**Kick-off: autonomous solar laser weeding robot**

Organic vegetable growers can no longer find enough people to weed by hand. A growers' cooperative wants a robot that drives along the beds by itself, finds seedling weeds and kills them by laser. Its own mechanics will maintain the robots. We plan 20 a year, at a build cost below €95,000.

**Field**
- Furrows 1.50 m apart, middle to middle. Bed tops are 20 to 120 mm above the furrow floor.
- Rows lie within 500 mm of the bed's middle. Crops are up to 100 mm tall and must be passed unharmed, working or just driving.
- All wheels stay down when one front wheel is 150 mm higher than the other.
- 10 % slopes on loose soil; 3.5 km/h on farm lanes; headlands 6 m deep.
- Rain, mud, dust and hosing down, 0 to 35 °C.

**Energy**
- 51.2 V supply. Eight hours' work at a mean of 1,500 W.
- Full again in 8 hours from a 230 V, 16 A socket. On a clear day the sun brings at least a tenth of the day's energy.

**Transport and wheels**
- At most 3.5 m long, 2.2 m wide, 2.2 m high and 1,600 kg, for the cooperative's trailer and sheds.
- Stock farm wheels: 6.70-15, 710 mm across, six M18 studs on 205 mm, 161 mm bore.

**People**
- Laser class 1 outside the machine (IEC 60825-1). Stop functions to PL d (ISO 13849-1).
- One mechanic with hand tools can exchange a failed laser unit on the farm.

**Our shop**
We are a sheet-metal and welding shop with lathes. Our router takes pieces up to 1.3 m square, and we have no machine that can face a whole welded frame.

# The design

**What the bed leaves free**

The wheels run 1,500 mm apart. Between them, everything up to 220 mm above the furrow floor belongs to bed and crop. A low ladder frame would be easy to weld, but it would lie where the tool must rise and fall. I put the structure overhead: two girders, 415 mm each side of the middle, with undersides at 1,305 mm. A 2,250 mm wheelbase leaves room for the tool between the axles, inside 3.5 m overall.

I size for 1,600 kg, or 15.7 kN. With half of it in front, a front wheel carries 3.9 kN. With 60 % behind, a rear wheel carries 4.7 kN. I double both for bumps, to 7.8 and 9.4 kN, and add a 2 kN side push at the ground.

If the whole weight hung at mid-span, each girder would see 15.7 × 2.25 / 4 / 2 = 4.4 kN m. The chords are 161 mm apart there, so each takes 27 kN. On the 684 mm² upper chord that is 40 MPa, or 80 with bumps. Sawn tube between 6 mm laser-cut plates does this cheaply. At 20 a year, castings would never repay their patterns.

**Four small fields, not one**

The mirrors stand 694 mm above the soil. One scanner for the full metre would have to throw its beam 36° to each side, and its path would lengthen by 160 mm, far out of focus. Four scanners, 280 mm apart, need only 14°, which is 7° of mirror. Each covers 2 × 694 × tan 14° = 346 mm, so neighbours overlap by 66 mm. The treated strip runs from 578 mm on one side to 608 mm on the other. The path from lens to soil is 765 to 810 mm, which suits an f 800 lens.

Each module has its own 50 W diode laser, two galvanometers and a camera on a 12 mm aluminium base under a sealed cover. Two dry-break couplings and one plug connect it, so it is aligned on the bench and exchanged closed.

**Keeping the light in**

The modules ride in a hood that closes onto the bed. Its ends have two layers of slit rubber that part for the crop, and its doors have filter panes. The hood travels 250 mm, so the hem goes from 10 to 260 mm above the furrow. The lasers are released only with the hem at 140 mm or lower, both doors shut and both height sensors finding soil.

The hood runs on two masts. Precision rails would need machined seats, which we can't make on a welded frame. I use roller rails that accept raw tube: the front one locates and the rear one floats. Shims of about 4 mm take up the rest. Two self-locking actuators give 3 kN each at full duty, against a hood that I estimate at 1.5 kN. Fully raised, its cover stops 12 mm under the shelf rails.

**Slim legs beside the crop**

On loose soil I allow 10 % rolling resistance and 10 % slope: 15.7 × 0.2 = 3.1 kN. Hub motors with that torque are dear, and they would sit in the mud. Instead a 2.2 kW motor and a 50:1 planetary gearbox sit high on each rear leg, and a 16B chain on 14 and 28 teeth goes down to the wheel. That gives 7 N m × 50 × 2 × 0.93 = 650 N m, or 3.7 kN from two wheels. At the 1,200 N m peak the chain pulls 1,200 / 0.113 = 10.6 kN, against a breaking load of 60 kN.

The chain case is also the leg. Where it meets the frame, the wheel load 168 mm off its middle and the side push 880 mm below make 3.3 kN m. The 10 mm leg plate alone would see 600 MPa. With the 12 mm case plate 94 mm away, the plates work as a pair at about 11 MPa, with about 30 MPa of local bending between the ten posts that carry the shear. Six of these posts stand at the cross plates of the frame for that reason.

**A front axle that follows the ground**

Four rigid wheels would lift one off at every rut, and skid steering would tear the bed's shoulders. So the front axle rocks 8° each way on a 40 mm pin and its wheels steer. It meets rubber at 6.5°, which is 170 mm of height difference between the wheels. The welded box beam, 170 mm deep, sees 7.8 × 0.75 + 2 × 0.605 = 7.1 kN m at the pivot, about 54 MPa.

The kingpins are the hardest-worked pieces: 7.8 kN at 160 mm plus 2 kN at 502 mm make 2.25 kN m, or 360 MPa on 40 mm. That calls for 42CrMo4, quenched and tempered to a yield of 650 MPa. This covers the static load only: the shoulder is drawn with a sharp corner, so its fillet and fatigue life must be worked out before release.

Turning both wheels at standstill takes about 2 × (0.7 × 3.9 kN × 67 mm of scrub + 0.1 × 3.9 kN × 160 mm of rolling) = 490 N m. The 6 kN actuator has at least 110 mm of lever at full lock, so it gives 660 N m; I rate it at 620.

**Energy, boxes and shell**

Two lithium iron phosphate packs of 150 Ah hold 15.4 kWh. They lie in the tail, where the load helps the driven wheels to grip, and slide out rearward once the plugs, the bezel, the rear radar's cable gland and the eight bolts under the tray are out. One standard 500 W solar panel makes the roof. A pump and a 2 kW radiator behind the nose deal with the lasers' 600 W of waste heat.

Most of the electronics sit in gasketed steel boxes on side shelves and in two cabinets on the rear wall. Since they are sealed, I leave the middle of each side open, for access. Pins and holes are there if the growers want panels later. That can't stay a choice, though: a hand reaching in can be crushed between the rising hood and the shelf rails, so two panels a side, to fit the router, must close each 1.4 m opening from the start and hang low enough that no arm reaches up behind them, with switches that stop the lift while one is off. This makes access slower. The need is missed so far: the model that follows doesn't have these panels, and they hold up its release. Still to be worked out are their lower edge, as an arm reaches some 850 mm, how they make way for the hood's doors, which swing out through the same openings, and the place and wiring of the switches. A cable carrier follows the hood. The drive cables leave the left cabinet's floor and pass forward through the rear plate to the motors.

Apart from the flat deck, the shell is thermoformed ASA, over one raised tool a piece with 3° of draft. The nose is about 1.74 m wide and won't fit the router, so it becomes a 1,134 mm brow and two cheeks, bonded with straps behind the seams. M6 screws in 8.5 mm holes let nose and tail grow.

**Order of building**

Weld and coat the frame, then fit the cabinets, the rear drives and the front axle. Raise the finished hood onto its rails from below. Cooling, batteries, boxes and cables follow, then wheels, shell and solar panel. The stop circuit is tested before any laser is fired in the robot.

**Check against the memo**

- Rows within 500 mm: met, 578 mm on the narrower side. At the crop's height the chain cases begin 525 mm from the middle, and they hang to 190 mm above the furrow, so wider rows would be brushed.
- Beds of 20 to 120 mm: met, 10 to 140 mm.
- Crop unharmed: missed on the highest beds, unless a test clears it. Driving, 40 mm remain under the hem, but leaves that spread more than 25 mm outward from a row at 500 mm can brush the chain cases. If that harms them, the cases must end more than 30 mm higher, to clear 220 mm on tyres that sag, which takes a smaller wheel sprocket and more reduction in the gearbox. Both are still to be sized, and the model has the low cases. Working, the slits reach 158 mm above the soil; bruising is to be tested.
- Wheel 150 mm high: met, 170 mm before rubber.
- 10 % slope: met on torque, 3.7 against 3.1 kN. Grip on wet soil is to be tested.
- 3.5 km/h: met, 4.0 km/h at 30 rpm.
- 6 m headland: not shown yet. At full lock the nose's outer corner reaches about 4.3 m beyond the rear axle's line, but the robot can't turn straight into the next bed. Backing round to face it, on a radius of about 2.6 m, takes the tail to 2 × 2.6 + 0.5 = 5.7 m. That leaves little for slip, so a turn in more, shorter moves has to be worked out.
- 51.2 V, eight hours at 1,500 W: met with new packs, 15.4 / 1.5 = 10 hours. Worn to 80 %, they give 8.2; what the cold then takes is to be worked out from the maker's data.
- Charging in 8 hours: met, 300 Ah / 50 A = 6 hours.
- Sun: met, four full hours give 2 kWh of the day's 12.
- Size: met, about 3.11 × 2.02 × 1.92 m, over the pins for the side panels.
- Mass: met by estimate, 1,400 kg; to be weighed.
- Stock wheels: met, six M18 studs on 205 mm and a 160.8 mm spigot for the 161 mm bore.
- Class 1: missed, and worst on high beds. The hood is 1,626 mm wide, so its sides hang over the furrows; with the hem on the bed they end as far above the furrow floor as the bed is high, 20 to 120 mm. Over the furrows the skirts must hang 140 mm lower, to touch the floor even at the highest hem that releases the lasers. With the hem at its lowest, 10 mm, they are then 130 mm too long, and how they fold or draw up there, without wearing through or trailing under the rear tyres, is still to be worked out. The model doesn't have these skirts, and like the side panels they hold up its release. Rough soil is the other weak point. Both light and clearance are then to be tested, on low beds too.
- PL d: safety controller, radars and height sensors are rated for it; the whole is to be validated.
- Rain, mud, hosing and heat: to be tested.
- Laser unit exchanged by one mechanic: to be tested.
- Shop limits: met for router and frame, as the largest shell piece is about 1.15 m long and the rails sit on raw tube. Milling, broaching and thermoforming, which the memo doesn't list, may have to be bought in. Edges of pieces too long for the router are broken by hand, which costs labour.
- €95,000: not costed; parts and hours must be priced before release. Plate and tube, bought gearmotors, rails on unmachined tube and four equal modules serve it.

The memo sets no weeds per hour. That rate depends on the laser's dwell on each weed, and only field tests will give it.

design.py (build123d, millimetres) builds the pieces and their assembly, and ends with product, the parts list, where each made piece names the folder of its shop programs. Its other words: bodies: what moves as one, the first standing still; joins: how the copies of a body hold; joints: a tree, each at 0 in the pose drawn; stops: copies that meet at the end of a range; loops: pins that close a linkage; couples: gears, screws, belts and cables; rolls: how it runs on the floor; cables: drawn only; order: each copy with the way it comes from, and how far; show: about six seconds of the product at work; along: threaded on before the wire is fixed; bends: pressed aside as the other moves; yearly: how many are made in a year; spec: the ratings, loads, sizes and flows of such a product; drives: what moves each axis; tools: tool points with their payload. Part 1 of 6:

FILE: design.py
"""Autonomous solar laser weeder: a four-wheeled carrier that straddles a bed, with four laser scanners in a lifting hood."""

import functools
import math

from build123d import *


# ---- Patterns in which the sizes are written


def both(points):
    """The points and their mirror images."""
    return [(s * p[0], *p[1:]) for s in SIDES for p in points]


def whole(half):
    """A symmetric outline from its left half."""
    return [*half, *[(-x, *rest) for x, *rest in reversed(half)]]


def grid(us, vs):
    return [(u, v) for u in us for v in vs]


def circle(diameter, count, start=0):
    turns = [math.radians(start + 360 * k / count) for k in range(count)]
    return [(diameter / 2 * math.cos(a), diameter / 2 * math.sin(a)) for a in turns]


def corners(u0, u1, v0, v1):
    return [(u0, v0), (u1, v0), (u1, v1), (u0, v1)]


def centred(wide, long):
    return -wide / 2, wide / 2, -long / 2, long / 2


def grown(box, by):
    return box[0] - by, box[1] + by, box[2] - by, box[3] + by


def tan(degrees):
    return math.tan(math.radians(degrees))


def polar(long, degrees, start=(0, 0)):
    return start[0] + long * math.cos(math.radians(degrees)), start[1] + long * math.sin(math.radians(degrees))


def crank_angle(pivot, crank, pin, rod):
    """The direction of a crank that a rod ties to a pin; its end lies to the left of the line from pivot to pin."""
    span = math.dist(pivot, pin)
    return math.degrees(math.atan2(pin[1] - pivot[1], pin[0] - pivot[0]) + math.acos((crank ** 2 + span ** 2 - rod ** 2) / (2 * crank * span)))


def plain(diameter, start, end, edge=1):
    """A turned diameter with a chamfer at each end; a bore has a negative edge."""
    return [(diameter - 2 * edge, start), (diameter, start + abs(edge)), (diameter, end - abs(edge)), (diameter - 2 * edge, end)]


# ---- Sizes
# x to the robot's left, y rearward from the front axle, z up from the furrow floor.
WHEELBASE, TRACK, AXLE_Z = 2250, 1500, 355
SIDES = {1: "left", -1: "right"}
CLEAR = {3: 3.4, 4: 4.5, 5: 5.5, 6: 6.6, 8: 9, 10: 11, 12: 13.5, 16: 17.5}  # ISO 273, medium
HEADS = {  # head across, head height, key
    "ISO4762": {3: (5.5, 3, 2.5), 4: (7, 4, 3), 5: (8.5, 5, 4), 6: (10, 6, 5), 8: (13, 8, 6)},
    "ISO7380": {3: (5.7, 1.65, 2), 4: (7.6, 2.2, 2.5), 5: (9.5, 2.75, 3), 6: (10.5, 3.3, 4), 8: (14, 4.4, 5)},
    "ISO4017": {6: (10, 4, 0), 8: (13, 5.3, 0), 10: (16, 6.4, 0), 12: (18, 7.5, 0), 16: (24, 10, 0)}}
NUTS = {6: (10, 5.2, 7), 8: (13, 6.8, 9.2), 12: (18, 10.8, 14.4), 16: (24, 14.8, 19.6)}  # ISO 7040: across flats, hexagon, over the insert
WASHER, LOCK_WASHER, SHIM = (5.3, 10, 1), (13, 19.5, 2), (13, 19, 0.5)  # bore, outside, thickness: ISO 7089 M5, DIN 25201 M12, DIN 988
BUTTON_HOLE, BUTTON_NOTCH, BUTTON_RELIEF = 22.5, (3.2, 12.9), 32  # IEC 60947-5-1: hole and locating notch, in a panel of 6 at most; the acrylic is cut clear
GLAND = 20  # M20 x 1.5
EDGE_BREAK = 0.3  # the chamfer on cut edges that a hand meets
LEFT, RIGHT, REAR, FRONT, UP, DOWN = (1, 0, 0), (-1, 0, 0), (0, 1, 0), (0, -1, 0), (0, 0, 1), (0, 0, -1)
BASE = (Align.CENTER, Align.CENTER, Align.MIN)

# Main frame. Hollow sections are (wide, high, wall).
CHORD, TOP_CHORD, CROSS_TUBE, MAST = (80, 60, 4), (80, 40, 3), (60, 80, 4), (80, 60, 6)
GIRDER_X, GIRDER_Z, GIRDER_END = 415, 1305, 2407
TOP_CHORD_START, TOP_CHORD_DROP = 420, 55  # along and under the roof
TRUSS_T, TRUSS_DROP, TRUSS_SILL, TRUSS_BAR = 6, 45, 1378, 45
TRUSS_BAYS = [(760, 1265), (1345, 1845), (1930, 2380)]
TRUSS_KNEE, TRUSS_HOLES = [(110, 1165), (500, GIRDER_Z + 10)], grid([260, 570, 1585], [1335])  # the knee carries the front wheels' drag into the girder
TRUSS_X, CROSS_HALF = GIRDER_X + CHORD[0] / 2 + TRUSS_T, GIRDER_X - CHORD[0] / 2 - TRUSS_T
CROSS_Z, MAST_FOOT, MAST_FACE = 1320, 670, 466  # the masts' faces lie so far from the hood's middle
BULKHEAD_T, FORK_HALF, PIVOT_Z = 8, 62, 605
FORK_OUT = FORK_HALF + BULKHEAD_T
FORK_OUTLINE = whole([(40, 555), (340, 745), (340, 1080), (470, 1160), (600, 1160), (600, 1225), (480, GIRDER_Z)])
FORK_WINDOWS = [whole([(250, 935), (250, 1235)]), whole([(50, 690), (170, 780), (170, 865)]), *[[(s * 205, 790), (s * 295, 790), (s * 295, 865), (s * 205, 865)] for s in SIDES]]
FORK_WEB_X, FORK_WEB_HOLES = 318, [850, 985, 1120]  # the webs close the fork to a box, and their feet are the axle's stops
LASHING_EYES, LASHING_D = both([(465, 945)]), 50  # in the front portal; in front, straps go through the fork's lower windows
BUFFER_X, BUFFER_D, BUFFER_H, BUFFER_PLATE_T, BUFFER_TOUCH, ROCK = 240, 50, 30, 10, 6.5, 8  # the axle meets rubber, then steel
PLATE_T = 6  # webs, hangers, ribs and brackets
HANGER_FRONT, HANGER_REAR, HANGER_HALF, HANGER_FOOT = 521, 1987, 622, 1005  # the faces that carry the shelves
SHELF_BOLTS = grid([341, 521], [1062])
LEG_HALF, LEG_X, PORTAL_FOOT, PORTAL_TOP = 165, 530, 880, 1660
PORTAL_Y = WHEELBASE + LEG_HALF
CHARGER_Z, CHARGE_X = 975, 300  # the charger, between charge box and solar controller
COOLER_SHELF, COOLER_Z, COOLER_RIB_X = (330, 430), 900, 300  # half width and rear edge
COOLER_UNITS = {"Radiator": (0, 135), "Coolant pump": (-130, 350), "Coolant tank": (130, 350), "Front junction": (0, 240)}
BEARER_X, BEARER_W, BEARER_T, BEARER_Y = 490, 50, 10, (2030, 2560)
TRAY_BOLTS = [2055, 2250, 2520]
DECK_PLATE, DECK_PLATE_T = (516, 470), 6  # half width, length
DECK_WINDOWS = [corners(x - 110, x + 110, 250, 420) for x in (-260, 0, 260)]
CARRIER_BRACKET = (725, 1565, 1705, 1375)  # out to x, from y to y, underside
PANEL_T, PANEL_ARM_X, PANEL_ARM_Z = 6, 516, (886, 928)
PANEL_OUTLINE = whole([(465, 885), (465, 690), (670, 690), (670, 1020)])
LAMP_BAR_Y, LAMP_POST_D, LAMP_POSTS = -230, 22, both([(300, 1200), (440, 1200)])
LAMP_POST_LONG, LAMP_POST_THREAD = -LAMP_BAR_Y - FORK_OUT, 20
PIVOT_D, BOSS_D, PIVOT_BOSS_IN, PIVOT_BOSS_LONG = 40, 70, 60.5, 25
LUG_T, LUG_GAP, PIN_D = 10, 30, 16
LIFT_PIN, LIFT_TOP_Z = (130, -405), 1425  # lift actuator: x, and y from the hood's middle

# Wheels: 6.70-15 lug tyres on 6 x 15 rims. z runs outward from the wheel's middle plane; turned outlines are (diameter, z).
TYRE_OUT = [(381, 76), (417, 76), (470, 91, 40), (570, 95, 60), (632, 84), (668, 36)]
TYRE_IN = [(381, 64), (425, 65), (475, 81), (566, 85), (614, 73), (644, 34)]
LUGS, LUG_ROWS = 18, [  # z, degrees round the tyre, half width in degrees, root and top radius
    (-10, 10.5, 1.5, 327, AXLE_Z), (14, 8, 2.8, 327, AXLE_Z), (46, 0.6, 2.2, 323, 352), (79, -3, 2, 311, 345), (90, -4, 2.2, 288, 342), (97, -4.5, 2, 300, 336)]
RIM_BED, RIM_T = [(414, 86), (416, 76), (381, 76), (381, 56), (372, 52), (370, 36), (345, 28)], 4
DISC_Z, DISC_T, WHEEL_BORE = 5, 8, 161
STUDS, STUD_HOLE = circle(205, 6), 18.5  # ISO 5711: six M18 x 1.5 on 205
HUB_FLANGE = -9
HUB_OUT = [(102, -34), (104, -33), (104, HUB_FLANGE), (242, HUB_FLANGE), (244, -8), (244, 4), (242, DISC_Z), (160.8, DISC_Z), (160.8, 17), (156, 20), (126, 24), (92, 58), (80, 67), (78, 68)]
SEAT_62, SEAT_80, SEAT_90 = 61.94, 79.94, 89.94  # R7, for the bearings' cups and the caps
FRONT_HUB_BORE = [(82, -34), (SEAT_80, -33), (SEAT_80, -2.25), (70, -2.25), (70, 6), (54, 30), (54, 42.75), (SEAT_62, 42.75), (SEAT_62, 67), (64, 68)]
REAR_HUB_BORE = [(52, -34), (50, -33), (50, 50), (SEAT_62, 50), (SEAT_62, 67), (64, 68)]
TAPER_BEARINGS = {"30206": (30, 62, 17.25, 16, 14, 200), "30208": (40, 80, 19.75, 18, 16, 420), "30210": (50, 90, 21.75, 20, 17, 540)}  # ISO 355: d, D, T, B, C, grams
ROLLER_LEAN, END_WASHER_D, END_WASHER_T = 14, 58, 8

# Rear legs: a chain case with the gearmotor at its top. x runs up from the axle.
LEG_T, CASE_DEEP, CASE_T, CASE_TOP, LEG_CHAMFER = 10, 83, 12, 750, 75
LEG_IN = LEG_X - TRACK / 2
CASE_IN = LEG_IN + LEG_T
CASE_OUT = CASE_IN + CASE_DEEP + CASE_T
BAND_T, BAND_INSET = 3, 8
BAND_SEAL, BAND_SEAL_T, BAND_GAP = (3, 15), 6, 4  # oil-proof closed-cell foam between band and leg plate: its insets, free and squeezed
CASE_DOWELS, DOWEL_D, DOWEL_POST_D = [(80, 136), (420, -136)], 12, 20
CASE_DOWEL = [(10, -9), (DOWEL_D - 0.04, -8), (DOWEL_D - 0.04, 0), (DOWEL_POST_D, 0), (DOWEL_POST_D, CASE_DEEP - 1), (DOWEL_D - 0.04, CASE_DEEP - 1), (DOWEL_D - 0.04, CASE_DEEP + 8), (10, CASE_DEEP + 9)]
CASE_PLUGS = [(-138, 0), (-60, 125)]  # drain and level of the fluid grease in which chain and bearings run
# The upper posts stand beside the portal plates, and pass the leg's bending into them
CASE_POSTS = [(x, s * y) for s in SIDES for x, y in ((-104, 104), (150, 134), (550, 130), (630, 130), (685, 106))]
CASE_POST_D, CASE_POST_THREAD = 30, 30
LID_HOLE, LID_SIZE, LID_T, LID_SCREWS = 150, 190, 3, circle(170, 4)
CHAIN_PITCH, CHAIN_ROLLER, CHAIN_INSIDE, CHAIN_WIDE, CHAIN_HIGH = 25.4, 15.88, 17.02, 32, 21  # ISO 606 16B-1
CHAIN_LINKS, CHAIN_CENTRES, SMALL_TEETH, LARGE_TEETH, CHAIN_Z = 70, 618.5, 14, 28, -180  # 70 links are taut at 619.7
TENSIONER, TENSIONER_SCREWS = (110, 45, 68), both([(64, 30)])  # along the chain, out from it, high
SPROCKET_IN, SPROCKET_HUB, PINION_IN, PINION_HUB = -210, 120, -198, 86  # the hubs' inner faces and diameters
SPROCKET_LOCK, PINION_LOCK, LOCK_SCREWS = (45, 75, 49, 8), (40, 65, 41, 6), 8  # keyless locking assemblies: bore, outside, length, screw
SHAFT_NUT_Z, SHAFT_NUT, SHAFT_THREAD, SHAFT_RELIEF = -146, (70, 14), (50, 1.5), 47.6  # the nut that sets the wheel bearings
GEARBOX, GEARBOX_PILOT, GEARBOX_BOLTS, GEARBOX_SHAFT = (142, 170), 130, circle(165, 4, 45), 40
MOTOR, BRAKE = (130, 190), (128, 75)  # across, long
PHASE_SOCKETS, PHASE_SOCKET_D, SOCKET_OUT = [-34, 0, 34], 24, 25  # a keyed single-pole plug of 120 A for each phase
ROTOR_D, ROTOR_SHAFT, ROTOR_END, BRAKE_DISC = 70, 22, 30, 96
HOUSING_BOLTS, HOUSING_SPIGOT, HOUSING_FLANGE = circle(146, 6), 110, 14
HOUSING_OUT = [(107.8, -143), (109.8, -142), (109.8, CASE_OUT), (174, CASE_OUT), (176, CASE_OUT + 1), (176, -102), (174, -101), (114, -101), (110, -99), (110, -39), (108, -38)]
HOUSING_BORE = [(92, -143), (SEAT_90, -142), (SEAT_90, -124.25), (80, -124.25), (80, -73.75), (SEAT_90, -73.75), (SEAT_90, -39), (92, -38)]
SHAFT_OUT = [(43, -212), (SPROCKET_LOCK[0], -211), (SPROCKET_LOCK[0], -161), (48, -161), (50, -160), (50, -146.5), (SHAFT_RELIEF, -146.5), (SHAFT_RELIEF, -143.5),  # sprocket and nut
             (50, -143.5), (50, -125), (49.6, -123), (49.6, -75), (50.02, -73), (50.02, -52),  # the inner cone slides, the outer one is pressed
             (60, -52), (60, -35), (58, -34), (50.06, -34), (50.06, 47.5), (48, 49.5)]  # the hub is shrunk on, and holds 3000 N m without its key
KEY_W, KEY_H, KEY_SEAT, KEY_WAY = 14, 9, 19.5, 28.8  # DIN 6885 for a 50 mm shaft: seat and keyway from the axis
HUB_KEY, END_THREAD = (-27, 43), 28
TAIL_LUG_Y = 2190

# Front axle
BEAM_H, BEAM_FLANGE, BEAM_FLANGE_T, BEAM_WEB_Y = 170, 76, 8, 24
BEAM_FOOT, BEAM_TOP = PIVOT_Z - BEAM_H / 2, PIVOT_Z + BEAM_H / 2
KINGPIN_X, STEER_LEFT = 590, 46  # the inner wheel's lock
BUSH_OUT, BUSH_LONG, BUSH_FLANGE, BUSH_FLANGE_T = 50, 40, 58, 5  # ISO 4379
PIVOT_SLEEVE_D, PIVOT_SLEEVE_HALF = 75, 55
PIVOT_BOSS = plain(BOSS_D, 0, PIVOT_BOSS_LONG), plain(PIVOT_D + 0.1, 0, PIVOT_BOSS_LONG, -1)
PIVOT_SLEEVE = plain(PIVOT_SLEEVE_D, -PIVOT_SLEEVE_HALF, PIVOT_SLEEVE_HALF), plain(BUSH_OUT, -PIVOT_SLEEVE_HALF, PIVOT_SLEEVE_HALF, -1)
THRUST_D, BOSS_SKIRT = 60, 15  # the boss's skirt centres and covers the thrust bearing
DIRT_RING, THRUST_RING = (BUSH_FLANGE, 7), (THRUST_D, 3.55)  # O-rings that keep soil out of bushes and thrust bearings: bore, cord
KINGPIN_BOSS = plain(BOSS_D, -BOSS_SKIRT, BEAM_H, 0.5), [(THRUST_D + 1, -BOSS_SKIRT), (THRUST_D + 0.4, 0.3 - BOSS_SKIRT), (THRUST_D + 0.4, 0), (BUSH_OUT + 2, 0), (BUSH_OUT, 1), (BUSH_OUT, 38),
                                                        (42, 38), (42, BEAM_H - 38), (BUSH_OUT, BEAM_H - 38), (BUSH_OUT, BEAM_H - 1), (BUSH_OUT + 2, BEAM_H)]
JOURNAL = PIVOT_D - 0.12  # c8: play is left after the bosses are welded on their mandrels and the bushes pressed in
PIVOT_PIN = [(56, -10), (58, -9), (58, 0), (JOURNAL, 0), (JOURNAL, 169.5), (38, 170.5)]
NIPPLE, GREASE_WAY, GREASE_HOLE = (10, 10), (8.5, 82), (4, 68)  # thread and depth; the pin's bore and depth; its cross hole and place
KINGPIN_FOOT, KINGPIN_SHOULDER, ARM_Z, ARM_T = -35, 147, 356, 25  # from the wheel's axis
KINGPIN = [(66, KINGPIN_FOOT), (BOSS_D, KINGPIN_FOOT + 2), (BOSS_D, KINGPIN_SHOULDER - 1), (68, KINGPIN_SHOULDER),
           (40.02, KINGPIN_SHOULDER), (40.02, KINGPIN_SHOULDER + 5), (JOURNAL, KINGPIN_SHOULDER + 6), (JOURNAL, ARM_Z + ARM_T - 1.5), (38, ARM_Z + ARM_T - 0.5)]
ARM_SQUARE, SQUARE_PLAY = 30, 0.15  # the steering arm slides onto the kingpin, and its pinch bolt takes up the play
KINGPIN_FLATS, STUB_SEAT, STUB_SEAT_HALF, STUB_BORE = ARM_SQUARE - SQUARE_PLAY, 27, 31, 40
STUB_NUT_Z, STUB_NUT, STUB_THREAD, STUB_ROOT = 60, (39, 10), (25, 1.5), KINGPIN_X + STUB_SEAT - TRACK / 2
STUB_AXLE = [(38, STUB_ROOT - 54), (40.04, STUB_ROOT - 52), (40.04, STUB_ROOT), (60, STUB_ROOT), (60, -23), (58, -22),  # both cones slide on their seats, g6
             (39.98, -22), (39.98, -1), (29.98, 38), (29.98, 59), (22.6, 59), (22.6, 62), (25, 62), (25, 73), (22, 74.5)]
ARM_LONG, ARM_ANGLE, ARM_HUB, ARM_EYE = 170, 13, 76, 44  # Ackermann arms
ARM_SLIT, ARM_EARS, PINCH_Y = (8, 30), (22, 62), -46  # slit: width, end; ears: half width, reach; the pinch bolt
ROD_BALL, ROD_BALL_W, ROD_EYE, ROD_EYE_W, ROD_STUD = 28.6, 21, 42, 15, 66  # ISO 12240-4, series K, M16
TIE_X, TIE_Y = KINGPIN_X - ARM_LONG * math.sin(math.radians(ARM_ANGLE)), ARM_LONG * math.cos(math.radians(ARM_ANGLE))
STEER_RIGHT = round(crank_angle((-KINGPIN_X, 0), ARM_LONG, polar(ARM_LONG, 90 + ARM_ANGLE + STEER_LEFT, (KINGPIN_X, 0)), 2 * TIE_X) + ARM_ANGLE - 90, 2)  # the outer wheel's lock
LOCK_STOP_D, LOCK_STOP_Y = 30, 12  # a post on the beam meets the inner wheel's arm at full lock
ARM_FLANK = math.radians(ARM_ANGLE + STEER_LEFT) - math.asin((ARM_HUB - ARM_EYE) / 2 / ARM_LONG)
LOCK_STOP_X = KINGPIN_X - ((ARM_HUB + LOCK_STOP_D) / 2 + LOCK_STOP_Y * math.sin(ARM_FLANK)) / math.cos(ARM_FLANK)
LOCK_STOP_H = AXLE_Z + ARM_Z + ARM_T - 5 - BEAM_TOP
TIE_ROD_D, TIE_ROD_HALF, TIE_THREAD = 25, KINGPIN_X - 80, 35
LEVER_LONG, LEVER_Z, ANCHOR_X = 150, 488, 25  # the steering actuator's lever and anchor
CLEVIS_W, CLEVIS_BLOCK = 38, (50, 70)  # a cheek on a block puts each of its pins in double shear
ENCODER_D, ENCODER_H, ENCODER_GAP, ENCODER_SCREWS = 76, 15.5, 1.5, grid([-58], [-12, 12])  # a magnetic ring and its reading head, which never touch

# Linear actuator of steering and lift: the rear pin is the origin, the rod points to +z
ACTUATOR_SHORT, STROKE, EYE_W, EYE_HOLE = 450, 250, 29, 16.1
ACTUATOR_TUBE, ACTUATOR_ROD, ACTUATOR_MOTOR, ACTUATOR_OFFSET, ACTUATOR_GEARS = 56, 35, 70, 66, (32, 112)
ACTUATOR_SOCKET = (-ACTUATOR_OFFSET - 50, 0, 72)

# Hood and lift. y runs from the hood's middle.
HOOD_Y, HOOD_X, HOOD_END, HOOD_FOOT, HOOD_TOP, HOOD_SHEET = 1388, 813, 425, 398, 882, 2
HOOD_TUBE, HOOD_SILL = (40, 40, 5), (40, 60, 5)
POST_X, BEAM_Y, BEAM_LOW, BEAM_HIGH, BAY = HOOD_X - 20, HOOD_END - 20, HOOD_FOOT + 20, HOOD_TOP - 20, HOOD_END - 40
SPINE_X, MODULE_RAIL_X, MODULE_RAIL_Y, MODULE_Z = 565, 585, 195, HOOD_TOP - 40
LIFT = (-200, 50)
CARRIER_X, CARRIER_EAR = 674, 38
TOP_SCREWS, WALL_SCREWS = [250, CARRIER_X - CARRIER_EAR, CARRIER_X + CARRIER_EAR], range(-780, 781, 312)
WALL_HOLE = 5.8  # ISO 273, coarse, for the long rows of M5 in the walls and their strips
POST_SCREWS, SILL_SCREWS, TIE_POINTS = [490, 645, 800], [-360, 0, 360], both(grid([710], [-258, -218, -43, 177]))  # the hood's cables are tied up at these
HOOD_OPENING, CABLE_DROP = (545, 295), corners(CARRIER_X - 25, CARRIER_X + 25, 1 - BAY, 55 - BAY)
TURRET_X, TURRET_Y, TURRET_H, TURRET_POSTS = 552, 300, 95, [-290, -85, 95, 120, 290]
SKIRT_FOOT, SKIRT_T, SKIRT_FLAP, STRIP_W, STRIP_T = 210, 2, 120, 20, 3
FRINGE_PITCH, FRINGE_H, CORNER_FLAP, CORNER_FLAP_R, CORNER_FLAP_H = 24, 45, 100, 16, HOOD_FOOT - SKIRT_FOOT - 2  # a flap inside each corner shuts in the light
# Roller rails of size 43, which run on unmachined tube: the front one locates and lets its sliders swivel 2 degrees, the rear one lets them float 2 each way
RAIL_W, RAIL_H, RAIL_BACK, RAIL_LONG, RAIL_Z, RAIL_SCREWS = 43, 21, 4, 560, 950, range(-240, 241, 80)
GUIDE_ROLLER, GUIDE_ROLLERS = [(28, 9), (34, 12), (34, 16), (28, 19)], [-42, 0, 42]
CARRIAGE, CARRIAGE_Z, CARRIAGE_SCREWS, CARRIAGE_T = (36, 120, 37), (935, 1075), grid([0], [-27.5, 27.5]), 14
CARRIAGE_SHIM = MAST_FACE - HOOD_END - CARRIAGE[2]  # picked at assembly, to take up what the two weldments stray
SLIDER_T, SLIDER_HALF, LIFT_LOW_Z = 10, 60, 925
DOOR_X, DOOR_T, DOOR = 822, 3, (-428, 402, 429, 885)
PACKER_T, KEEPER_T = DOOR_X + DOOR_T - HOOD_X, 4
WINDOW, WINDOW_R, PANE_LAP, FILTER_T, CLAMP_T = (-198, 364, 470, 835), 35, 22, 3, 5
WINDOW_SCREWS = [(y, z) for y, z in grid([-209, 83, 375], [459, 652, 846]) if (y, z) != (83, 652)]
DOOR_SEAL, DOOR_SEAL_W, DOOR_SEAL_T = (-417, 402, 432, 874), 15, 9.5  # hollow, 12 high and squeezed to 9 by 40 N a metre; drawn nearly as it sits
HINGE_Y, HINGE_Z, HINGE_LONG, HINGE_D, HINGE_LEAF, HINGE_HOLE, HINGE_SCREWS = 406, 644, 425, 8, 2, 13, range(-196, 197, 56)
HOOD_LATCH, LATCH_GRIP, LATCH_TONGUE, DOOR_KNOB, DOOR_OPEN = (-338, 660), 12, (26, 45), (-245, 633), 150
DOOR_STAY, STAY_SLEEVE, STAY_BAR, STAY_PIN = (300, 520), (24, 8), (18, 4), (6, 10)  # telescopic stay: pin to pin, shut and open; sections; its shoulder screw
STAY_LUG, STAY_CATCH, HOOD_STAY_ARM, CABINET_STAY_ARM = (-25, 25, -21, 12), 35, 119, 200  # the lugs' pins lie so far from the hinges
LED_BAR, LED_X, SENSOR_SCREWS = (460, 36, 24), 300, [(-22, 0), (22, 0)]
SWITCH_Z, HOOD_JUNCTION_Y = 780, 0
LIFT_SWITCH_X, LIFT_SWITCH_H, LIFT_SWITCH_GAP, LEAD_HOLE = -80, 40, 8, 9
LASER_LIFT = -70  # the lift switches see their flags, and allow the lasers, only below this: with the hem down on a bed of 140 at most

# Units that are bought whole: as sold; width, length, height; grams; finish; terminals
UNITS = {
    "Vision computer": ("fanless GPU computer, 48 V 60 W, two gigabit ports, CAN, SPI, 12 V outlet", (190, 160, 70), 2100, "#3a3d44 paint", 6, 5),
    "Laser driver": ("pulsed laser diode driver, 48 V 5 A in, 220 W out, with interlock input", (150, 110, 55), 900, "aluminium", 4, 5),
    "Tool converter": ("DC converter 36 to 72 V in, 24 V 5 A out", (110, 70, 40), 450, "aluminium", 2, 5),
    "Fuse block": ("fuse block 58 V 60 A with return bar, two force-guided relays each for lasers and actuators, and through terminals for CAN and the stop loop", (170, 70, 45), 420, "black plastic", 9, 5),
    "Network switch": ("gigabit switch, five ports with PoE, 48 V 6 W", (130, 90, 35), 380, "#2f4f7f paint", 6, 5),
    "Main fuse": ("fuse 200 A 80 V in its holder", (100, 40, 40), 180, "black plastic", 2, 5),
    "Contactor": ("contactor 48 V 200 A, coil 24 V 4 W, with precharge resistor and mirror contact", (70, 60, 70), 450, "black plastic", 3, 5),
    "Drive fuses": ("two fuses 100 A 80 V in one holder", (70, 60, 40), 220, "black plastic", 3, 5),
    "Bus bar": ("bus bar 250 A, eight fused studs", (230, 36, 30), 480, "#b03020 plastic", 8, 5),
    "Return bar": ("bus bar 250 A, nine studs", (230, 36, 30), 430, "black plastic", 9, 5),
    "Motor controller": ("brushless motor controller 48 V 60 A, 120 A peak, with brake output, encoder input and CAN", (180, 140, 60), 1900, "aluminium", 7, 5),
    "Solar controller": ("MPPT step-up solar charge controller, 600 W, 48 V, IP67", (130, 100, 60), 900, "#1f6fc0 paint", 2, 6),
    "Charge box": ("junction box IP67 with lockable two-pole PV disconnector 25 A, and fuses of 15 A and 63 A, 80 V", (150, 100, 60), 800, "grey plastic", 6, 6),
    "Converter": ("DC converter 48 V to 24 V and 12 V, 300 W", (130, 100, 45), 700, "aluminium", 3, 5),
    "Navigation computer": ("fanless computer, 24 V 40 W, four gigabit ports, two CAN", (220, 160, 65), 2400, "#3a3d44 paint", 7, 5),
    "Satellite receiver": ("two-antenna RTK receiver with inertial unit, 12 V 4 W", (110, 90, 40), 400, "#b03020 paint", 3, 5),
    "Router": ("mobile and WLAN router with radio stop receiver, 12 V 8 W", (110, 90, 40), 450, "#2f4f7f paint", 3, 5),
    "Terminal rail": ("terminal blocks 4 mm2 32 A on a 35 mm rail", (220, 45, 45), 380, "grey plastic", 13, 5),
    "Safety controller": ("safety controller to PL e, 24 V 5 W: two-channel inputs, edge-monitored start, contactor feedback, six safe outputs", (150, 110, 70), 600, "yellow plastic", 8, 5),
    "Safety radar": ("safety radar to PL d, 5 m field, two safe outputs, 24 V 3 W, IP67", (150, 60, 50), 450, "black plastic", 1, 5),
    "Galvo driver": ("two-axis galvanometer servo driver, 24 V 2 A", (90, 50, 30), 160, "aluminium", 4, 5),
    "Hood junction": ("sensor and light junction box, eleven ports, 24 V 6 A, IP67", (220, 36, 25), 260, "yellow plastic", 11, 5),
    "Front junction": ("CAN distribution box, thirteen ports, 48 V 20 A, with 24 V converter and through terminals for the stop loop, IP67", (380, 50, 35), 900, "black plastic", 13, 6),
    "Charger": ("battery charger 230 V 3000 W, 58 V 50 A, with fuse and earth terminal, IP67", (300, 150, 80), 4800, "aluminium", 0, 6),
    "Mains breaker": ("residual-current circuit breaker 230 V 16 A 30 mA, two poles, in an IP65 box with earth terminal", (70, 80, 70), 450, "grey plastic", 4, 5),
    "Radiator": ("radiator 2 kW with two guarded fans 24 V 12 W", (420, 80, 240), 4200, "black paint", 3, 6),
    "Coolant pump": ("coolant pump 24 V 40 W, 3 l/min at 1.5 bar, with flow and temperature sensor", (110, 90, 100), 1100, "black plastic", 3, 6),
    "Coolant tank": ("coolant tank 3 l with filler cap, filled", (150, 130, 170), 3500, "#e8e6d8 plastic", 2, 6)}
UNIT_FLANGE, TERMINAL_H = 4, 6
SCANNER_BOARD, BOARD_T, BOARD_POST, BOARD_INSET = (120, 80), 1.6, 10, 5
BOARDS = {"Scanner board": SCANNER_BOARD}
SCANNER_PLUGS = grid([-40, -16, 12, 36], [-31])  # supply, computer, mirrors, laser

# Sealed boxes: a folded tub, two ends and a rim, welded. Width, length, height, wall, glands in the end.
BOXES = {
    "Long box": (570, 374, 192, 1.5, grid([-45, 0, 45], [130])),
    "Short box": (290, 374, 192, 1.5, grid(range(-102, 103, 34), [130]) + grid(range(-17, 86, 34), [164])),
    "Cabinet": (590, 578, 183, 2, grid(range(-102, 103, 34), [120]) + grid(range(-85, 86, 34), [158])
                + grid([-136, -170, -204], [120]) + grid([-119, -153], [158]) + grid([136, 170, 204], [120]) + grid([119, 153, 187], [158])),
    "Module": (200, 330, 112, 2, [(33, 78), (-3, 78), (-55, 40)])}
GLAND_T, BOX_RIM_T, BOX_RIM_W, MOUNT_T, TAPPED_RIM_T, BOX_LID_T = 4, 4, 20, 8, 5, 4
GASKET_T, GASKET_GAP = 3, 2  # closed-cell foam, squeezed by a third
ENTRY_LONG = {"Cable gland": 25, "Panel plug": 55, "Coolant coupling": 55}  # long boxes and modules are unplugged from outside, and come out shut

MODULE_X, MODULE_BASE, MODULE_BASE_T, MODULE_BOLT_X, MODULE_RIM = [420, 140, -140, -420], (230, 420), 12, 85, (230, 360)
MODULE_SCREWS = grid([-108], [-150, 0, 150]) + grid([108], [-150, 0, 150])
BEAM_X, BEAM_Z, MIRROR_Y, MIRROR_GAP = -15, 50, 90, 30
MIRROR_SWING, MIRROR_SCAN = 20, 7  # the mirrors turn 20 degrees each way; the laser fires within 7, which covers 345 x 360 of soil
FOCUS = 800  # with the skirts' hem on the soil, the beam runs 765 from the lens to mid field and 810 to its corners
LENS_Y = MIRROR_Y - 40
SOURCE_Y, SOURCE = LENS_Y - 80, (60, 90, 68)
SOURCE_SCREWS = grid([BEAM_X - 38, BEAM_X + 38], [SOURCE_Y - SOURCE[1] / 2])
LENS_D, LENS_PLAY, LENS_SEAT, LENS_CLEAR, HOLDER, HOLDER_SCREWS = 25, 0.1, 4, 22, ((-35, 20), 70, 10), [-28, -13]
OUTLET, OUTLET_LAP, OUTLET_T = (-9, 86, 59, 121), 4, 3  # passes the 10 mm beam at the full scan, and no beam that could meet a skirt
BEAM_STOP, BEAM_STOP_X, BEAM_STOP_SCREWS = (76, 32, 10), 39, [8, 23]  # bounds the beam on the camera's side: long, high, thick
WINDOW_HOLDER, WINDOW_HOLDER_T, WINDOW_HOLDER_SCREWS = (-29, 106, 49, 131), 4, grid([-21, 98], [72, 108])
GALVO_D, GALVO_FACE, GALVO_LONG, MIRROR_W, MIRROR_T = 22, 17, 45, 18, 2
MIRROR_LONG = {"first": 20, "second": 36}  # the second catches the beam as the first sweeps it
MOUNT_X, MOUNT_Y, MOUNT_H, MOUNT_THICK, MOUNT_SCREWS, MOUNT_THREAD = (-40, 96), 131, 67, 15, [-30, 60], 14
BRIDGE_FRONT, CAMERA_X, CAMERA_HOLE, CAMERA_SCREWS = 64, 65, 30, [(-23, 0), (23, 0)]
GALVO_DRIVER = (66, -40)

# White boxes on their shelves
BOX_X, SHELF_Z, SHELF_X, SHELF_T, SHELF_DROP, SHELF_RAIL_T, LEDGE_W = 431, 1088, (240, 622), 2, 45, 6, 25
BOX_ROW = [("Long box", 812), ("Long box", 1394), ("Short box", 1836)]
BOX_CONTENTS = {"Long box": [("Vision computer", -120, 45), ("Laser driver", 130, 60), ("Scanner board", 130, -70), ("Tool converter", -150, -100)],
                "Short box": [("Fuse block", 0, -10), ("Network switch", 0, 90), ("Tool converter", 0, -95)]}
GUARD_T, GUARD_TOP, GUARD_BAR, GUARD_POSTS, GUARD_END = 3, 1296, 24, (543, 1103), 1685
GUARD_SCREWS, LINK_SCREWS, GUARD_SCREW_Z, LINK_KNOB = [560, 940, 1020, 1103, 1180, 1560, 1900], [632, 1230], 1062, 52
LID_END_SCREW = 72  # on each side of the girder above
HATCH, HATCH_LAP = (-135, 5, 62, 184), 18
HATCH_SCREWS = corners(*grown(HATCH, -8))

# Rear wall
CABINET_X, CABINET_Z, CABINET_BOLTS = 300, 1325, grid([-200, 200], [-250, 250])
CABINET_CONTENTS = {
    "left": [("Main fuse", -170, -170), ("Contactor", -30, -165), ("Contactor", 90, -165), ("Bus bar", -135, -85), ("Return bar", 135, -85), ("Motor controller", -130, 25),
             ("Motor controller", 130, 25), ("Drive fuses", 205, -165), ("Converter", 130, 170)],
    "right": [("Terminal rail", 110, -130), ("Safety controller", -130, -120), ("Navigation computer", -110, 90), ("Satellite receiver", 150, 20), ("Router", 150, 160)]}
SPARE_ENTRIES = {"left": range(14, 18), "right": range(20, 24)}
CABINET_GAP, CABINET_SEAL_T, CABINET_LOCKS, CABINET_HINGES, CABINET_OPEN = 5, 5.5, grid([242], [-192, 192]), [-200, 200], 75  # the hollow seal is 7 high, drawn nearly as it sits
BULLET_D, BULLET_LONG, BULLET_OUT, BULLET_PIN = 12, 75, 7, 6
KNUCKLE_LONG, KNUCKLE_GAP = 25, 0.6  # each side of the door's knuckle, for what the two weldments stray
GREEN_T, GREEN_POST, GREEN_POSTS, GREEN_PANE = 5, 25, grid([-222, 222], [-254, 254]), [(-328, -292), (292, -292), (292, 285), (-300, 285), (-328, 150)]
PANE_Y = PORTAL_Y + BOXES["Cabinet"][2] + BOX_RIM_T + CABINET_GAP + DOOR_T + GREEN_POST
SURROUND = [(1, 900), (488, 900), (488, 660), (715, 660), (708, 1025), (679, 1300), (650, 1490), (636, 1490), (636, 1025), (1, 1025)]
PANE_SCREWS = both([(30, 954), (603, 954), (655, 954), (640, 715)])
BUTTONS, ISOLATOR = {"Key switch": (-175, 960), "Start button": (-235, 960), "Halt button": (-295, 960)}, (560, 810)
ISOLATOR_POLES = [(-24, 45), (0, 45), (24, 45), (-12, 68)]  # two packs, the load, and on the packs' side the charge lead
INLETS, INLET_SCREWS = {"Mains socket": (-445, 960), "Mains inlet": (-560, 775)}, [(-30, -30), (30, 30)]
SOCKET_BODY, SOCKET_HOLE = (44, 35), 48
BREAKER, EARTH_STUD, EARTH_LONG = (-587, 900), (-635, 815), 20  # behind the panel
TABLET, TABLET_AT, TABLET_HOLDER, VESA = (335, 215, 30), (40, 10), (170, 130, 20), grid([-50, 50], [-50, 50])  # VESA 100
REMOTE, REMOTE_AT, REMOTE_TILT, STRAP_W, STRAP_Z = (290, 115, 70), (45, -520), -27, 25, 12  # on the left door's pane

# Batteries
TRAY_X, TRAY_FOOT, TRAY_Y, TRAY_T, BEZEL_T = 460, 648, (1975, 2626), 5, 3
PACK, PACK_X, PACK_Y, PACK_BOLTS = (446, 570, 190), 226, 2270, grid([-180, 180], [-240, 240])
PACK_POLES, PACK_DATA, PLUG_OUT, PLUG_PIN = [(-170, 110), (70, 110)], [(-40, 60), (-10, 60)], 32, 10  # plus, minus
PACK_SKID, PACK_HANDLE = (60, 3), (140, 42, 12, 22)  # polyethylene skids: wide, high; handle: wide, out, bar, height
BEZEL, BEZEL_OPENING, BEZEL_SCREWS = (-486, 486, 648, 898), (-452, 452, 690, 870), both(grid([476], [720, 850]))
BEZEL_CAP, RADAR_Z, RADAR_Y, TRAY_GLAND = (0, 669), 900, 2400, (-110, 2590)  # one radar on the fork, one under the tray
RADAR_BRACKET, RADAR_BRACKET_T = (186, 15, 75), 5  # turns the rear radar to look back: wide, ahead of its screws, deep
RADAR_BACK, RADAR_DROP = 35, 45  # that radar's seat behind the bracket's screws, and its middle under the tray

# Cable carriers: middle lines in y and z. The hood's is drawn as three stiff runs that hinge where the chain bends most
CARRIER_W, CARRIER_H, CARRIER_WALL, CARRIER_PITCH, CARRIER_PIN = 58, 36, 5, 34, 10
FIXED_RUN = [(1610, 1399), (1540, 1399), (1450, 1355), (1350, 1355), (1285, 1450), (1225, 1450), (1176, 1419)]
UPPER_RUN = [FIXED_RUN[-1], (1033, 1315), (850, 1153), (670, 1000), (790, 972)]
LOWER_RUN = [UPPER_RUN[-1], (915, 958), (985, 915)]
LOOP_RUN = [(1700, 1357), (1630, 1357), (1462, 1262), (1470, 1106), (1900, 1106)]
CARRIER_BEND, LOOP_BEND = 45, 85

# Roof and shell
ROOF_SLOPE, ROOF_Y, ROOF_Z = 6, -85, 1424  # the top of the roof rails, at their front end
SHELL_WALL, SHELL_PAD, SHELL_DRAFT, GLUE_LINE = 6, 4, 3, 0.15
NOSE_ROWS = [  # y, top, shoulder radius, half width, height of the widest line, flank radius
    (-400, 1320, 120, 742, 1190, 500),
    (-300, 1372, 125, 786, 1190, 560),
    (-200, 1409, 120, 818, 1190, 630),
    (-100, 1432, 108, 842, 1190, 700),
    (0, 1443, 92, 860, 1190, 760),
    (100, 1453, 80, 874, 1190, 820),
    (200, 1464, 74, 887, 1185, 850)]
SIDE_ROWS = [(0, 1443, 90, 861, 1192, 785), (476, 1493, 62, 919, 1166, 915), (952, 1543, 45, 956, 1128, 1040)]
TAIL_ROWS = [(2040, 1699, 52, 1038, 710, 2200), (2422, 1679, 40, 857, 645, 3200), (2804, 1659, 28, 662, 560, 9000)]
NOSE_FLAT, TAIL_FLAT = 562, 486  # the top is flat out to here
SEAM_Y, SEAM_Z, SEAM_LEAN, SEAM_GAP = 78, 1200, 10, 5  # between nose and side panel
NOSE_LONG, SIDE_LONG = 400, 688
BROW_HALF, DECK_HALF = 567, 490  # bonded seams, so that each piece fits the router
SEAM_STRAP, BROW_STRAP, DECK_STRAP = (50, 4), (-330, -100), (2585, 2740)  # a strap is bonded behind each seam where the frame doesn't back it: section; from y to y
SHELL_HOLE = 8.5  # brow and deck grow 0.9 each way in 20 K
NOSE_HEM = [(-420, 865), (200, 818)]  # lower edges: y, z
SIDE_HEM = [(60, 833), (755, 739), (792, 1085, 12), (812, 1110)]
TAIL_HEM = [(2100, 538), (2230, 556, 400), (2510, 690, 300), (2720, 704)]
TAIL_Y, TAIL_Z, TAIL_LEAN, TAIL_LONG, TAIL_LIP = 2190, 1100, -5, 512, 30
DECK_FRONT, DECK_SLOPE = 2104, -3
CREASE_X, CREASE_FLARE, CREASE_BLEND = 876, 40, 24
CREASE = [(215, 1147), (900, 1117), (900, 1143), (215, 1171)]  # its floor: y, z
REBATE_DEEP, REBATE_RAMP, REBATE_WIDE, REBATE_R = 3, 4, 90, 12  # for a middle side panel; routed into the wall, and so shallower than a moulded step
REBATE_LEVELS, REBATE_LINE = range(720, 1441, 120), [688, 710, 722, 725, 718, 701, 675]  # z, and y of its front edge
DISH_DEEP, DISH_FLOOR, DISH_SLOPE, DISH_BLEND = 20, 32, 22, 40
NOSE_STOP, TAIL_STOP = (-150, 1092), (2270, 992)  # stop buttons: y, z
BROW_SCREWS, CHEEK_SCREWS = grid([554], [25, 85]), grid([580], [25, 85])  # x, and along the roof
SIDE_SCREWS = grid([580], [170, 470, 770])
QUARTER_SCREWS, DECK_SCREWS = grid([504], [215, 285, 450]), [(250, 25), (465, 285), (465, 450)]  # x, and along the deck
DOME_X, ANTENNA_V, STUB_ANTENNA, BEACON, DECK_STUD = 400, 140, (478, 30), (-205, 140), 33
ANTENNAS = [(DOME_X, ANTENNA_V), (-DOME_X, ANTENNA_V), (0, ANTENNA_V)]
ANTENNA_SCREWS, ANTENNA_SOCKET = [(80, 0), (-65, 45), (-65, -45)], (-70, 0)  # flanged: set down over the socket's hole, screwed and plugged from below
ANTENNA_BOLTS, ANTENNA_LEADS = [[(x + s * u, y + s * v) for (x, y), s in zip(ANTENNAS, (1, -1, 1)) for u, v in spots] for spots in (ANTENNA_SCREWS, [ANTENNA_SOCKET])]
DOME, RADIO_MAST, ANTENNA_BASE, ANTENNA_FOOT, COAX = (220, 85), (190, 160, 225), 178, 7, (16, 30)  # an N socket under each
LIP_T, LIP_LAP, LIP_PINS, LIP_SCREW, SIDE_PIN, PIN_STUD = 5, 20, [726, 1068], 884, (753, 890), 15
ROOF_RAIL, ROOF_RAIL_X, RIVET_NUT = (60, 60, 4), 540, (9, 13)
ROOF_RAIL_HOLE, ROOF_RAIL_HOLES = 14, grid(range(265, 2000, 245), [-22])  # in the web, for the middle side panels; round, not slotted
GUSSETS, GUSSET_T, GUSSET_FLANGE, GUSSET_BOLT, GUSSET_DROPS, GUSSET_TOP_X = [190, 775, 1360, 1945], 4, 45, 27, (40, 115), 575
SOLAR, SOLAR_PAD, SOLAR_ACCESS, SOLAR_BOLTS = (1134, 2190, 35), (20, 16), 20, grid([556], [320, 1095, 1870])
SOLAR_HOLE, SOLAR_WASHER = 9, (6.4, 17, 3)  # wide holes take up what the panel's frame strays, under thick washers, DIN 7349 M6
SOLAR_CORNER = (60, 22, 12, 1.5)  # caps: leg, wide, down the side, wall
STAY_W, STAY_T, STAY_TAB, STAY_HOLES = 30, 6, 55, (15, 45)
STAYS = {  # skin; the frame's face and the way it looks; height at the skin
    "Nose stay": ("nose", -FORK_OUT, -1, 1190, 535), "Upper side stay": ("side", HANGER_FRONT - PLATE_T, -1, 1260, 555), "Lower side stay": ("side", HANGER_FRONT - PLATE_T, -1, 950, 555),
    "Rear tail stay": ("tail", PORTAL_Y, 1, 1005, 460), "Front tail stay": ("tail", TAIL_LUG_Y, 1, 815, 650)}
LAMPS, LAMP_D, LAMP_DEEP, LAMP_BAR_T, LAMP_LEAD = both([(558, 1132), (654, 1251)]), 115, 60, 5, 20
STEREO, STEREO_Z, STEREO_SCREWS = (200, 40, 45), 1200, [(-60, 0), (60, 0)]
ROOF = Pos(0, ROOF_Y, ROOF_Z) * Rot(ROOF_SLOPE, 0, 0)
SEAM = Pos(0, SEAM_Y, SEAM_Z) * Rot(SEAM_LEAN, 0, 0)
TAIL = Pos(0, TAIL_Y, TAIL_Z) * Rot(TAIL_LEAN, 0, 0)
DECK = Pos(0, DECK_FRONT, TAIL_ROWS[0][1] + (DECK_FRONT - TAIL_ROWS[0][0]) * math.tan(math.radians(DECK_SLOPE))) * Rot(DECK_SLOPE, 0, 0)

BEND_RADII = 3.1  # a cable's bends, in diameters
RISER_Y, UNDER_Z = (2378, 2348), (962, 936)  # behind the motors and under the cabinets, for each row of glands
AISLE_X, AISLE_Z, OVERHEAD_Z, TRUSS_GATE_Y, FORK_GATE_Z = 184, 1218, 1418, 1690, 1200
PLUG_X, LOW_LANE_Z, CHARGE_LANE_Y = 150, 1150, 2008  # before the long boxes' plugs, under them, and behind the rear hanger
CARRIER_LANES = [(17, -6), (5.7, -6), (-5.7, -6), (-17, -6), (14, 6), (0, 6), (-14, 6)]  # across, and out from the middle line
HOOD_LANE_Z, UNDER_HOOD_Z = 812, 755


# ---- Places and features


def at(origin, way=UP, x_way=None):
    """A place whose z points along way."""
    return Location(Plane(origin, x_dir=x_way or (REAR if abs(way[0]) > 0.99 else LEFT), z_dir=way))


def across(y, x=0, z=0):
    """A plate drawn in x and z, with its back at y."""
    return at((x, y, z), FRONT)


def along(x, thick=0, side=1, y=0, z=0):
    """A plate drawn in y and z, from x to x + thick, or as far out on the right."""
    return at((x if side > 0 else -x - thick, y, z), LEFT)


def outline(points, radius=0, plane=Plane.XY):
    """The sketch of a polygon; a corner's third number is a radius of its own."""
    if sum(p[0] * q[1] - q[0] * p[1] for p, q in zip(points, [*points[1:], points[0]])) < 0:
        points = points[::-1]
    radii = [p[2] if len(p) > 2 else radius for p in points]
    with BuildSketch(plane) as sketch:
        Polygon(*[p[:2] for p in points], align=None)
        for r in sorted(set(radii) - {0}):
            fillet([v for v in sketch.vertices() if any(q == r and math.dist(p[:2], (v.X, v.Y)) < 1e-5 for p, q in zip(points, radii))], r)
    return sketch.sketch


def slab(points, thick, radius=0, plane=Plane.XY, mode=Mode.ADD):
    extrude(outline(points, radius, plane), amount=thick, dir=plane.z_dir, mode=mode)


def windows(shapes, thick, radius, plane=Plane.XY):
    extrude([outline(s, radius, plane).face() for s in shapes], amount=thick, dir=plane.z_dir, mode=Mode.SUBTRACT)


def block(x0, x1, y0, y1, z0, z1, radius=0, mode=Mode.ADD):
    slab(corners(x0, x1, y0, y1), z1 - z0, radius, Plane.XY.offset(z0), mode)


def bosses(diameter, spots, start, end, plane=Plane.XY, mode=Mode.ADD):
    with Locations(*[Location(plane) * Pos(u, v, min(start, end)) for u, v in spots]):
        Cylinder(diameter / 2, abs(end - start), align=BASE, mode=mode)


def holes(diameter, spots, start=-1, end=30, plane=Plane.XY):
    bosses(diameter, spots, start, end, plane, Mode.SUBTRACT)


def broken_edges(piece, axis=Axis.Z):
    """Chamfers the two end faces along the axis all round."""
    levels = piece.edges().group_by(axis)
    chamfer(levels[0] + levels[-1], EDGE_BREAK)


def turned(profile, mode=Mode.ADD):
    """A revolve about z of (diameter, z) points."""
    revolve(outline([(p[0] / 2, *p[1:]) for p in profile], plane=Plane.XZ), Axis.Z, mode=mode)


def ring_profile(outside, bore=()):
    """The closed section of a turned piece from its outside and its bore, both by rising z."""
    return [*outside, *(bore[::-1] or [(0, outside[-1][1]), (0, outside[0][1])])]


def hexagon(flats, start, end, mode=Mode.ADD):
    slab(circle(flats / math.cos(math.pi / 6), 6), end - start, plane=Plane.XY.offset(start), mode=mode)


def folded(line, thick, radius, start, end, plane=Plane.XZ, mode=Mode.ADD):
    """Bent sheet: the metal lies to the left of line, and runs from start to end along the plane's normal."""
    points = [Vector(p) for p in line]
    lefts = [Vector(0, 0, 1).cross((b - a).normalized()) for a, b in zip(points, points[1:])]
    near, far = [], []
    for p, m, n in zip(points, [lefts[0], *lefts], [*lefts, lefts[-1]]):
        q, turn = p + (m + n) * (thick / (1 + m.dot(n))), m.cross(n).Z
        near.append((p.X, p.Y, 0 if abs(turn) < 1e-9 else radius + thick * (turn > 0)))
        far.append((q.X, q.Y, 0 if abs(turn) < 1e-9 else radius + thick * (turn < 0)))
    slab(near + far[::-1], end - start, plane=plane.offset(start), mode=mode)


def box_tube(section, start, end):
    """Hollow section along x: wide in y, high in z."""
    wide, high, wall = section
    for inset, mode in ((0, Mode.ADD), (wall, Mode.SUBTRACT)):
        slab(corners(inset - wide / 2, wide / 2 - inset, inset - high / 2, high / 2 - inset), end - start, 1.5 * wall - inset, Plane.YZ.offset(start), mode)


# ---- Standard parts


def make_screw(standard, d, length):
    head, high, key = HEADS[standard][d]
    tip = min(0.6, 0.12 * d)
    shank = [(0, -length), (d - 2 * tip, -length), (d, tip - length), (d, 0)]
    with BuildPart() as screw:
        if standard == "ISO4017":
            turned([*shank, (0, 0)])
            hexagon(head, 0, high)
        else:
            crown = [(head, 0.9 * high), (0.9 * head, high)] if standard == "ISO4762" else [(head, 0.2 * high), (0.84 * head, 0.58 * high), (0.5 * head, high)]
            turned([*shank, (head, 0), *crown, (0, high)])
            hexagon(key, 0.45 * high, high, Mode.SUBTRACT)
    return screw.part


def make_lock_nut(d):
    flats, high, over = NUTS[d]
    with BuildPart() as nut:
        hexagon(flats, 0, high)
        turned([(0, high), (0.94 * flats, high), (0.8 * flats, over), (0, over)])
        holes(d, [(0, 0)])
    return nut.part


def flat_ring(bore, outside, thick):
    with BuildPart() as ring:
        turned(corners(bore, outside, 0, thick))
    return ring.part


def make_washer():
    return flat_ring(*WASHER)


def make_lock_washer():
    return flat_ring(*LOCK_WASHER)


def make_shim():
    return flat_ring(*SHIM)


def make_blanking_plug():
    with BuildPart() as plug:
        turned([(0, -8), (GLAND, -8), (GLAND, 0), (0, 0)])
        hexagon(24, 0, 5)
    return plug.part


def bulkhead_pair(sleeve, long):
    """A socket in a wall with its plug. The lead is drawn running through both"""
    with BuildPart() as pair:
        turned([(0, -8), (GLAND, -8), (GLAND, 10), (sleeve, 10), (sleeve, 32), (GLAND + 1, 34), (GLAND + 1, long - 6), (17, long), (0, long)])
        hexagon(24, 0, 5)
        holes(12, [(0, 0)], -8, long)
    return pair.part


def make_panel_plug():
    return bulkhead_pair(27, ENTRY_LONG["Panel plug"])


def make_coolant_coupling():
    return bulkhead_pair(24, ENTRY_LONG["Coolant coupling"])


def make_cable_gland():
    with BuildPart() as gland:
        turned([(0, -8), (GLAND, -8), (GLAND, 18), (23, 18), (22, 22), (17, 25), (0, 25)])
        hexagon(24, 0, 5)
        hexagon(24, 9, 18)
        holes(14.5, [(0, 0)], -8, 25)
    return gland.part


# ---- Main frame


def under_roof(y, drop):
    return ROOF_Z + (y - ROOF_Y) * tan(ROOF_SLOPE) - drop


def gusset_bolts():
    """Where the roof gussets are bolted to the girders: y, z."""
    return [tuple((ROOF * Pos(0, v + GUSSET_BOLT, -ROOF_RAIL[1] - drop)).position)[1:] for v in GUSSETS for drop in GUSSET_DROPS]

def top_chord_end():
    return (GIRDER_END - ROOF_Y) / math.cos(math.radians(ROOF_SLOPE)) - TOP_CHORD_DROP * tan(ROOF_SLOPE)


def make_bottom_chord():
    with BuildPart() as chord:
        box_tube(CHORD, -FORK_OUT, GIRDER_END)
        middle = GIRDER_Z + CHORD[1] / 2
        holes(CLEAR[10], [(y, z - middle) for y, z in gusset_bolts() if abs(z - middle) < CHORD[1] / 2], -CHORD[0], CHORD[0], Plane.XZ)  # room for bolt tips
    return chord.part


def make_top_chord():
    with BuildPart() as chord:
        box_tube(TOP_CHORD, TOP_CHORD_START, top_chord_end() + 10)
        split(bisect_by=Plane((top_chord_end(), 0, 0), z_dir=(1, 0, -tan(ROOF_SLOPE))), keep=Keep.BOTTOM)
    return chord.part


def make_truss_plate():
    front, rear, bar, (low, foot) = -FORK_HALF, GIRDER_END - 7, TRUSS_BAR, [z for _, z in TRUSS_KNEE]
    slot = [(FORK_HALF - 0.1, low, 2), (FORK_HALF - 0.1, foot, 3), (FORK_OUT + 0.1, foot, 3), (FORK_OUT + 0.1, low, 2)]  # for the rear fork plate
    lights = [[(480, TRUSS_SILL), (670, TRUSS_SILL), (670, under_roof(670, 88)), (480, under_roof(480, 85))]]
    for a, b in TRUSS_BAYS:
        m, quarter = (a + b) / 2, (b - a) / 4
        p, q, r, s = [(y, under_roof(y, 82)) for y in (m - quarter - bar / 2, m - quarter + bar / 2, m + quarter - bar / 2, m + quarter + bar / 2)]
        lights += [[(a, TRUSS_SILL), (m - bar, TRUSS_SILL), p], [q, r, (m, TRUSS_SILL)], [(m + bar, TRUSS_SILL), (b, TRUSS_SILL), s]]
    with BuildPart() as plate:
        slab([(front, low), *slot, *TRUSS_KNEE, (rear, foot), (rear, under_roof(rear, TRUSS_DROP)), (front, under_roof(front, TRUSS_DROP))], TRUSS_T, 5)
        windows(lights, TRUSS_T, 7)
        broken_edges(plate)
        holes(6, gusset_bolts())
        holes(CLEAR[12], TRUSS_HOLES)
    return plate.part


def make_cross_tube():
    with BuildPart() as tube:
        box_tube(CROSS_TUBE, -CROSS_HALF, CROSS_HALF)
        holes(CLEAR[8], [(0, 0)], -CROSS_TUBE[1], 0)  # vent into the mast
    return tube.part


def make_lift_mast():
    with BuildPart() as mast:
        box_tube(MAST, MAST_FOOT, CROSS_Z)
        broken_edges(mast, Axis.X)
        holes(8, [(RAIL_Z + s, 0) for s in RAIL_SCREWS], 0, MAST[1])
    return mast.part


def make_lift_flag():
    return sheet_frame((LIFT_SWITCH_X - 25, -MAST[0] / 2, BEAM_HIGH + LIFT[0] - 20, BEAM_HIGH + LASER_LIFT), 0, PLATE_T)


def make_upper_lift_lug():
    drop, back = LIFT_TOP_Z - CROSS_Z - CROSS_TUBE[1], MAST_FACE + CROSS_TUBE[0] + LIFT_PIN[1] - 6
    with BuildPart() as lug:
        slab([(-back, -drop), (drop, -drop, 15), (drop, drop, 15), (-50, drop + 10, 20), (-back, 0, 5)], LUG_T)
        holes(PIN_D, [(0, 0)])
    return lug.part


def fork_blank():
    with BuildPart() as plate:
        slab(FORK_OUTLINE, BULKHEAD_T, 20)
        windows(FORK_WINDOWS, BULKHEAD_T, 20)
        holes(BOSS_D + 0.4, [(0, PIVOT_Z)])
    return plate.part


def make_rear_fork_plate():
    with BuildPart() as plate:
        add(fork_blank())
        broken_edges(plate)
    return plate.part


def make_front_fork_plate():
    with BuildPart() as plate:
        add(fork_blank())
        holes(6, both(stay_bolts("Nose stay")))
        holes(5, unit_screws("Safety radar", (0, RADAR_Z)))
    return plate.part


def over_beam(x, rock):
    """The height of the axle beam's top at x, when it has rocked so far."""
    return PIVOT_Z + BEAM_H / 2 / math.cos(math.radians(rock)) + x * tan(rock)


def make_fork_web():
    with BuildPart() as web:
        block(-FORK_HALF, FORK_HALF, over_beam(FORK_WEB_X + PLATE_T, ROCK), GIRDER_Z - 5, 0, PLATE_T)
        holes(60, grid([0], FORK_WEB_HOLES))
    return web.part


def make_buffer_plate():
    with BuildPart() as plate:
        block(-45, 45, -FORK_HALF, FORK_HALF, 0, BUFFER_PLATE_T)
        holes(10, [(0, 0)])
    return plate.part


def make_pivot_boss():
    with BuildPart() as boss:
        turned(ring_profile(*PIVOT_BOSS))
    return boss.part


def hanger(tapped):
    foot, top = HANGER_FOOT + 90, GIRDER_Z - 50
    with BuildPart() as plate:
        slab(whole([(190, HANGER_FOOT + 50), (240, HANGER_FOOT), (HANGER_HALF, HANGER_FOOT), (HANGER_HALF, GIRDER_Z)]), PLATE_T, 10)
        windows([corners(x - 140, x + 140, foot, top) for x in (-360, 0, 360)], PLATE_T, 30)
        broken_edges(plate)
        holes(6, both(tapped))
    return plate.part


def make_front_hanger():
    return hanger(SHELF_BOLTS + stay_bolts("Upper side stay") + stay_bolts("Lower side stay"))


def make_rear_hanger():
    return hanger(SHELF_BOLTS)


def make_front_portal_plate():
    with BuildPart() as plate:
        block(-LEG_X, LEG_X, PORTAL_FOOT, GIRDER_Z, 0, BULKHEAD_T)
        windows([corners(x - 115, x + 115, 1100, 1235) for x in (-310, 0, 310)], BULKHEAD_T, 30)
        holes(6, unit_screws("Charger", (0, CHARGER_Z)) + unit_screws("Charge box", (CHARGE_X, CHARGER_Z)) + unit_screws("Solar controller", (-CHARGE_X, CHARGER_Z)))
        holes(LASHING_D, LASHING_EYES)
    return plate.part


def make_rear_portal_plate():
    with BuildPart() as plate:
        block(-LEG_X, LEG_X, PORTAL_FOOT, PORTAL_TOP, 0, BULKHEAD_T)
        windows([corners(-425, 425, 915, 1000), *[corners(x - 95, x + 95, z - 95, z + 95) for x, z in both([(245, 1190), (245, 1470)])]], BULKHEAD_T, 25)
        holes(8, both([(CABINET_X + u, CABINET_Z + v) for u, v in CABINET_BOLTS]))
        holes(6, both(stay_bolts("Rear tail stay")))
    return plate.part


def make_cooler_shelf():
    with BuildPart() as shelf:
        block(-COOLER_SHELF[0], COOLER_SHELF[0], FORK_OUT, COOLER_SHELF[1], 0, PLATE_T)
        holes(6, [spot for name, middle in COOLER_UNITS.items() for spot in unit_screws(name, middle)])
    return shelf.part


def make_cooler_rib():
    with BuildPart() as rib:
        slab([(0, 12), (12, 0), (330, 0), (330, 15), (15, 170), (0, 170)], PLATE_T)
    return rib.part


def make_tray_bearer():
    with BuildPart() as bar:
        block(-BEARER_W / 2, BEARER_W / 2, *BEARER_Y, 0, BEARER_T, 5)
        holes(10, grid([0], TRAY_BOLTS))
    return bar.part


def make_deck_rib():
    chord_top = (TOP_CHORD_DROP - TOP_CHORD[1] / 2) / math.cos(math.radians(ROOF_SLOPE))
    tops = [tuple((DECK * Pos(0, v, -SHELL_WALL - SHELL_PAD - DECK_PLATE_T)).position)[1:] for v in (250, 10)]
    with BuildPart() as rib:
        slab([*[(y, under_roof(y, chord_top)) for y, _ in tops[::-1]], *tops], PLATE_T)
    return rib.part
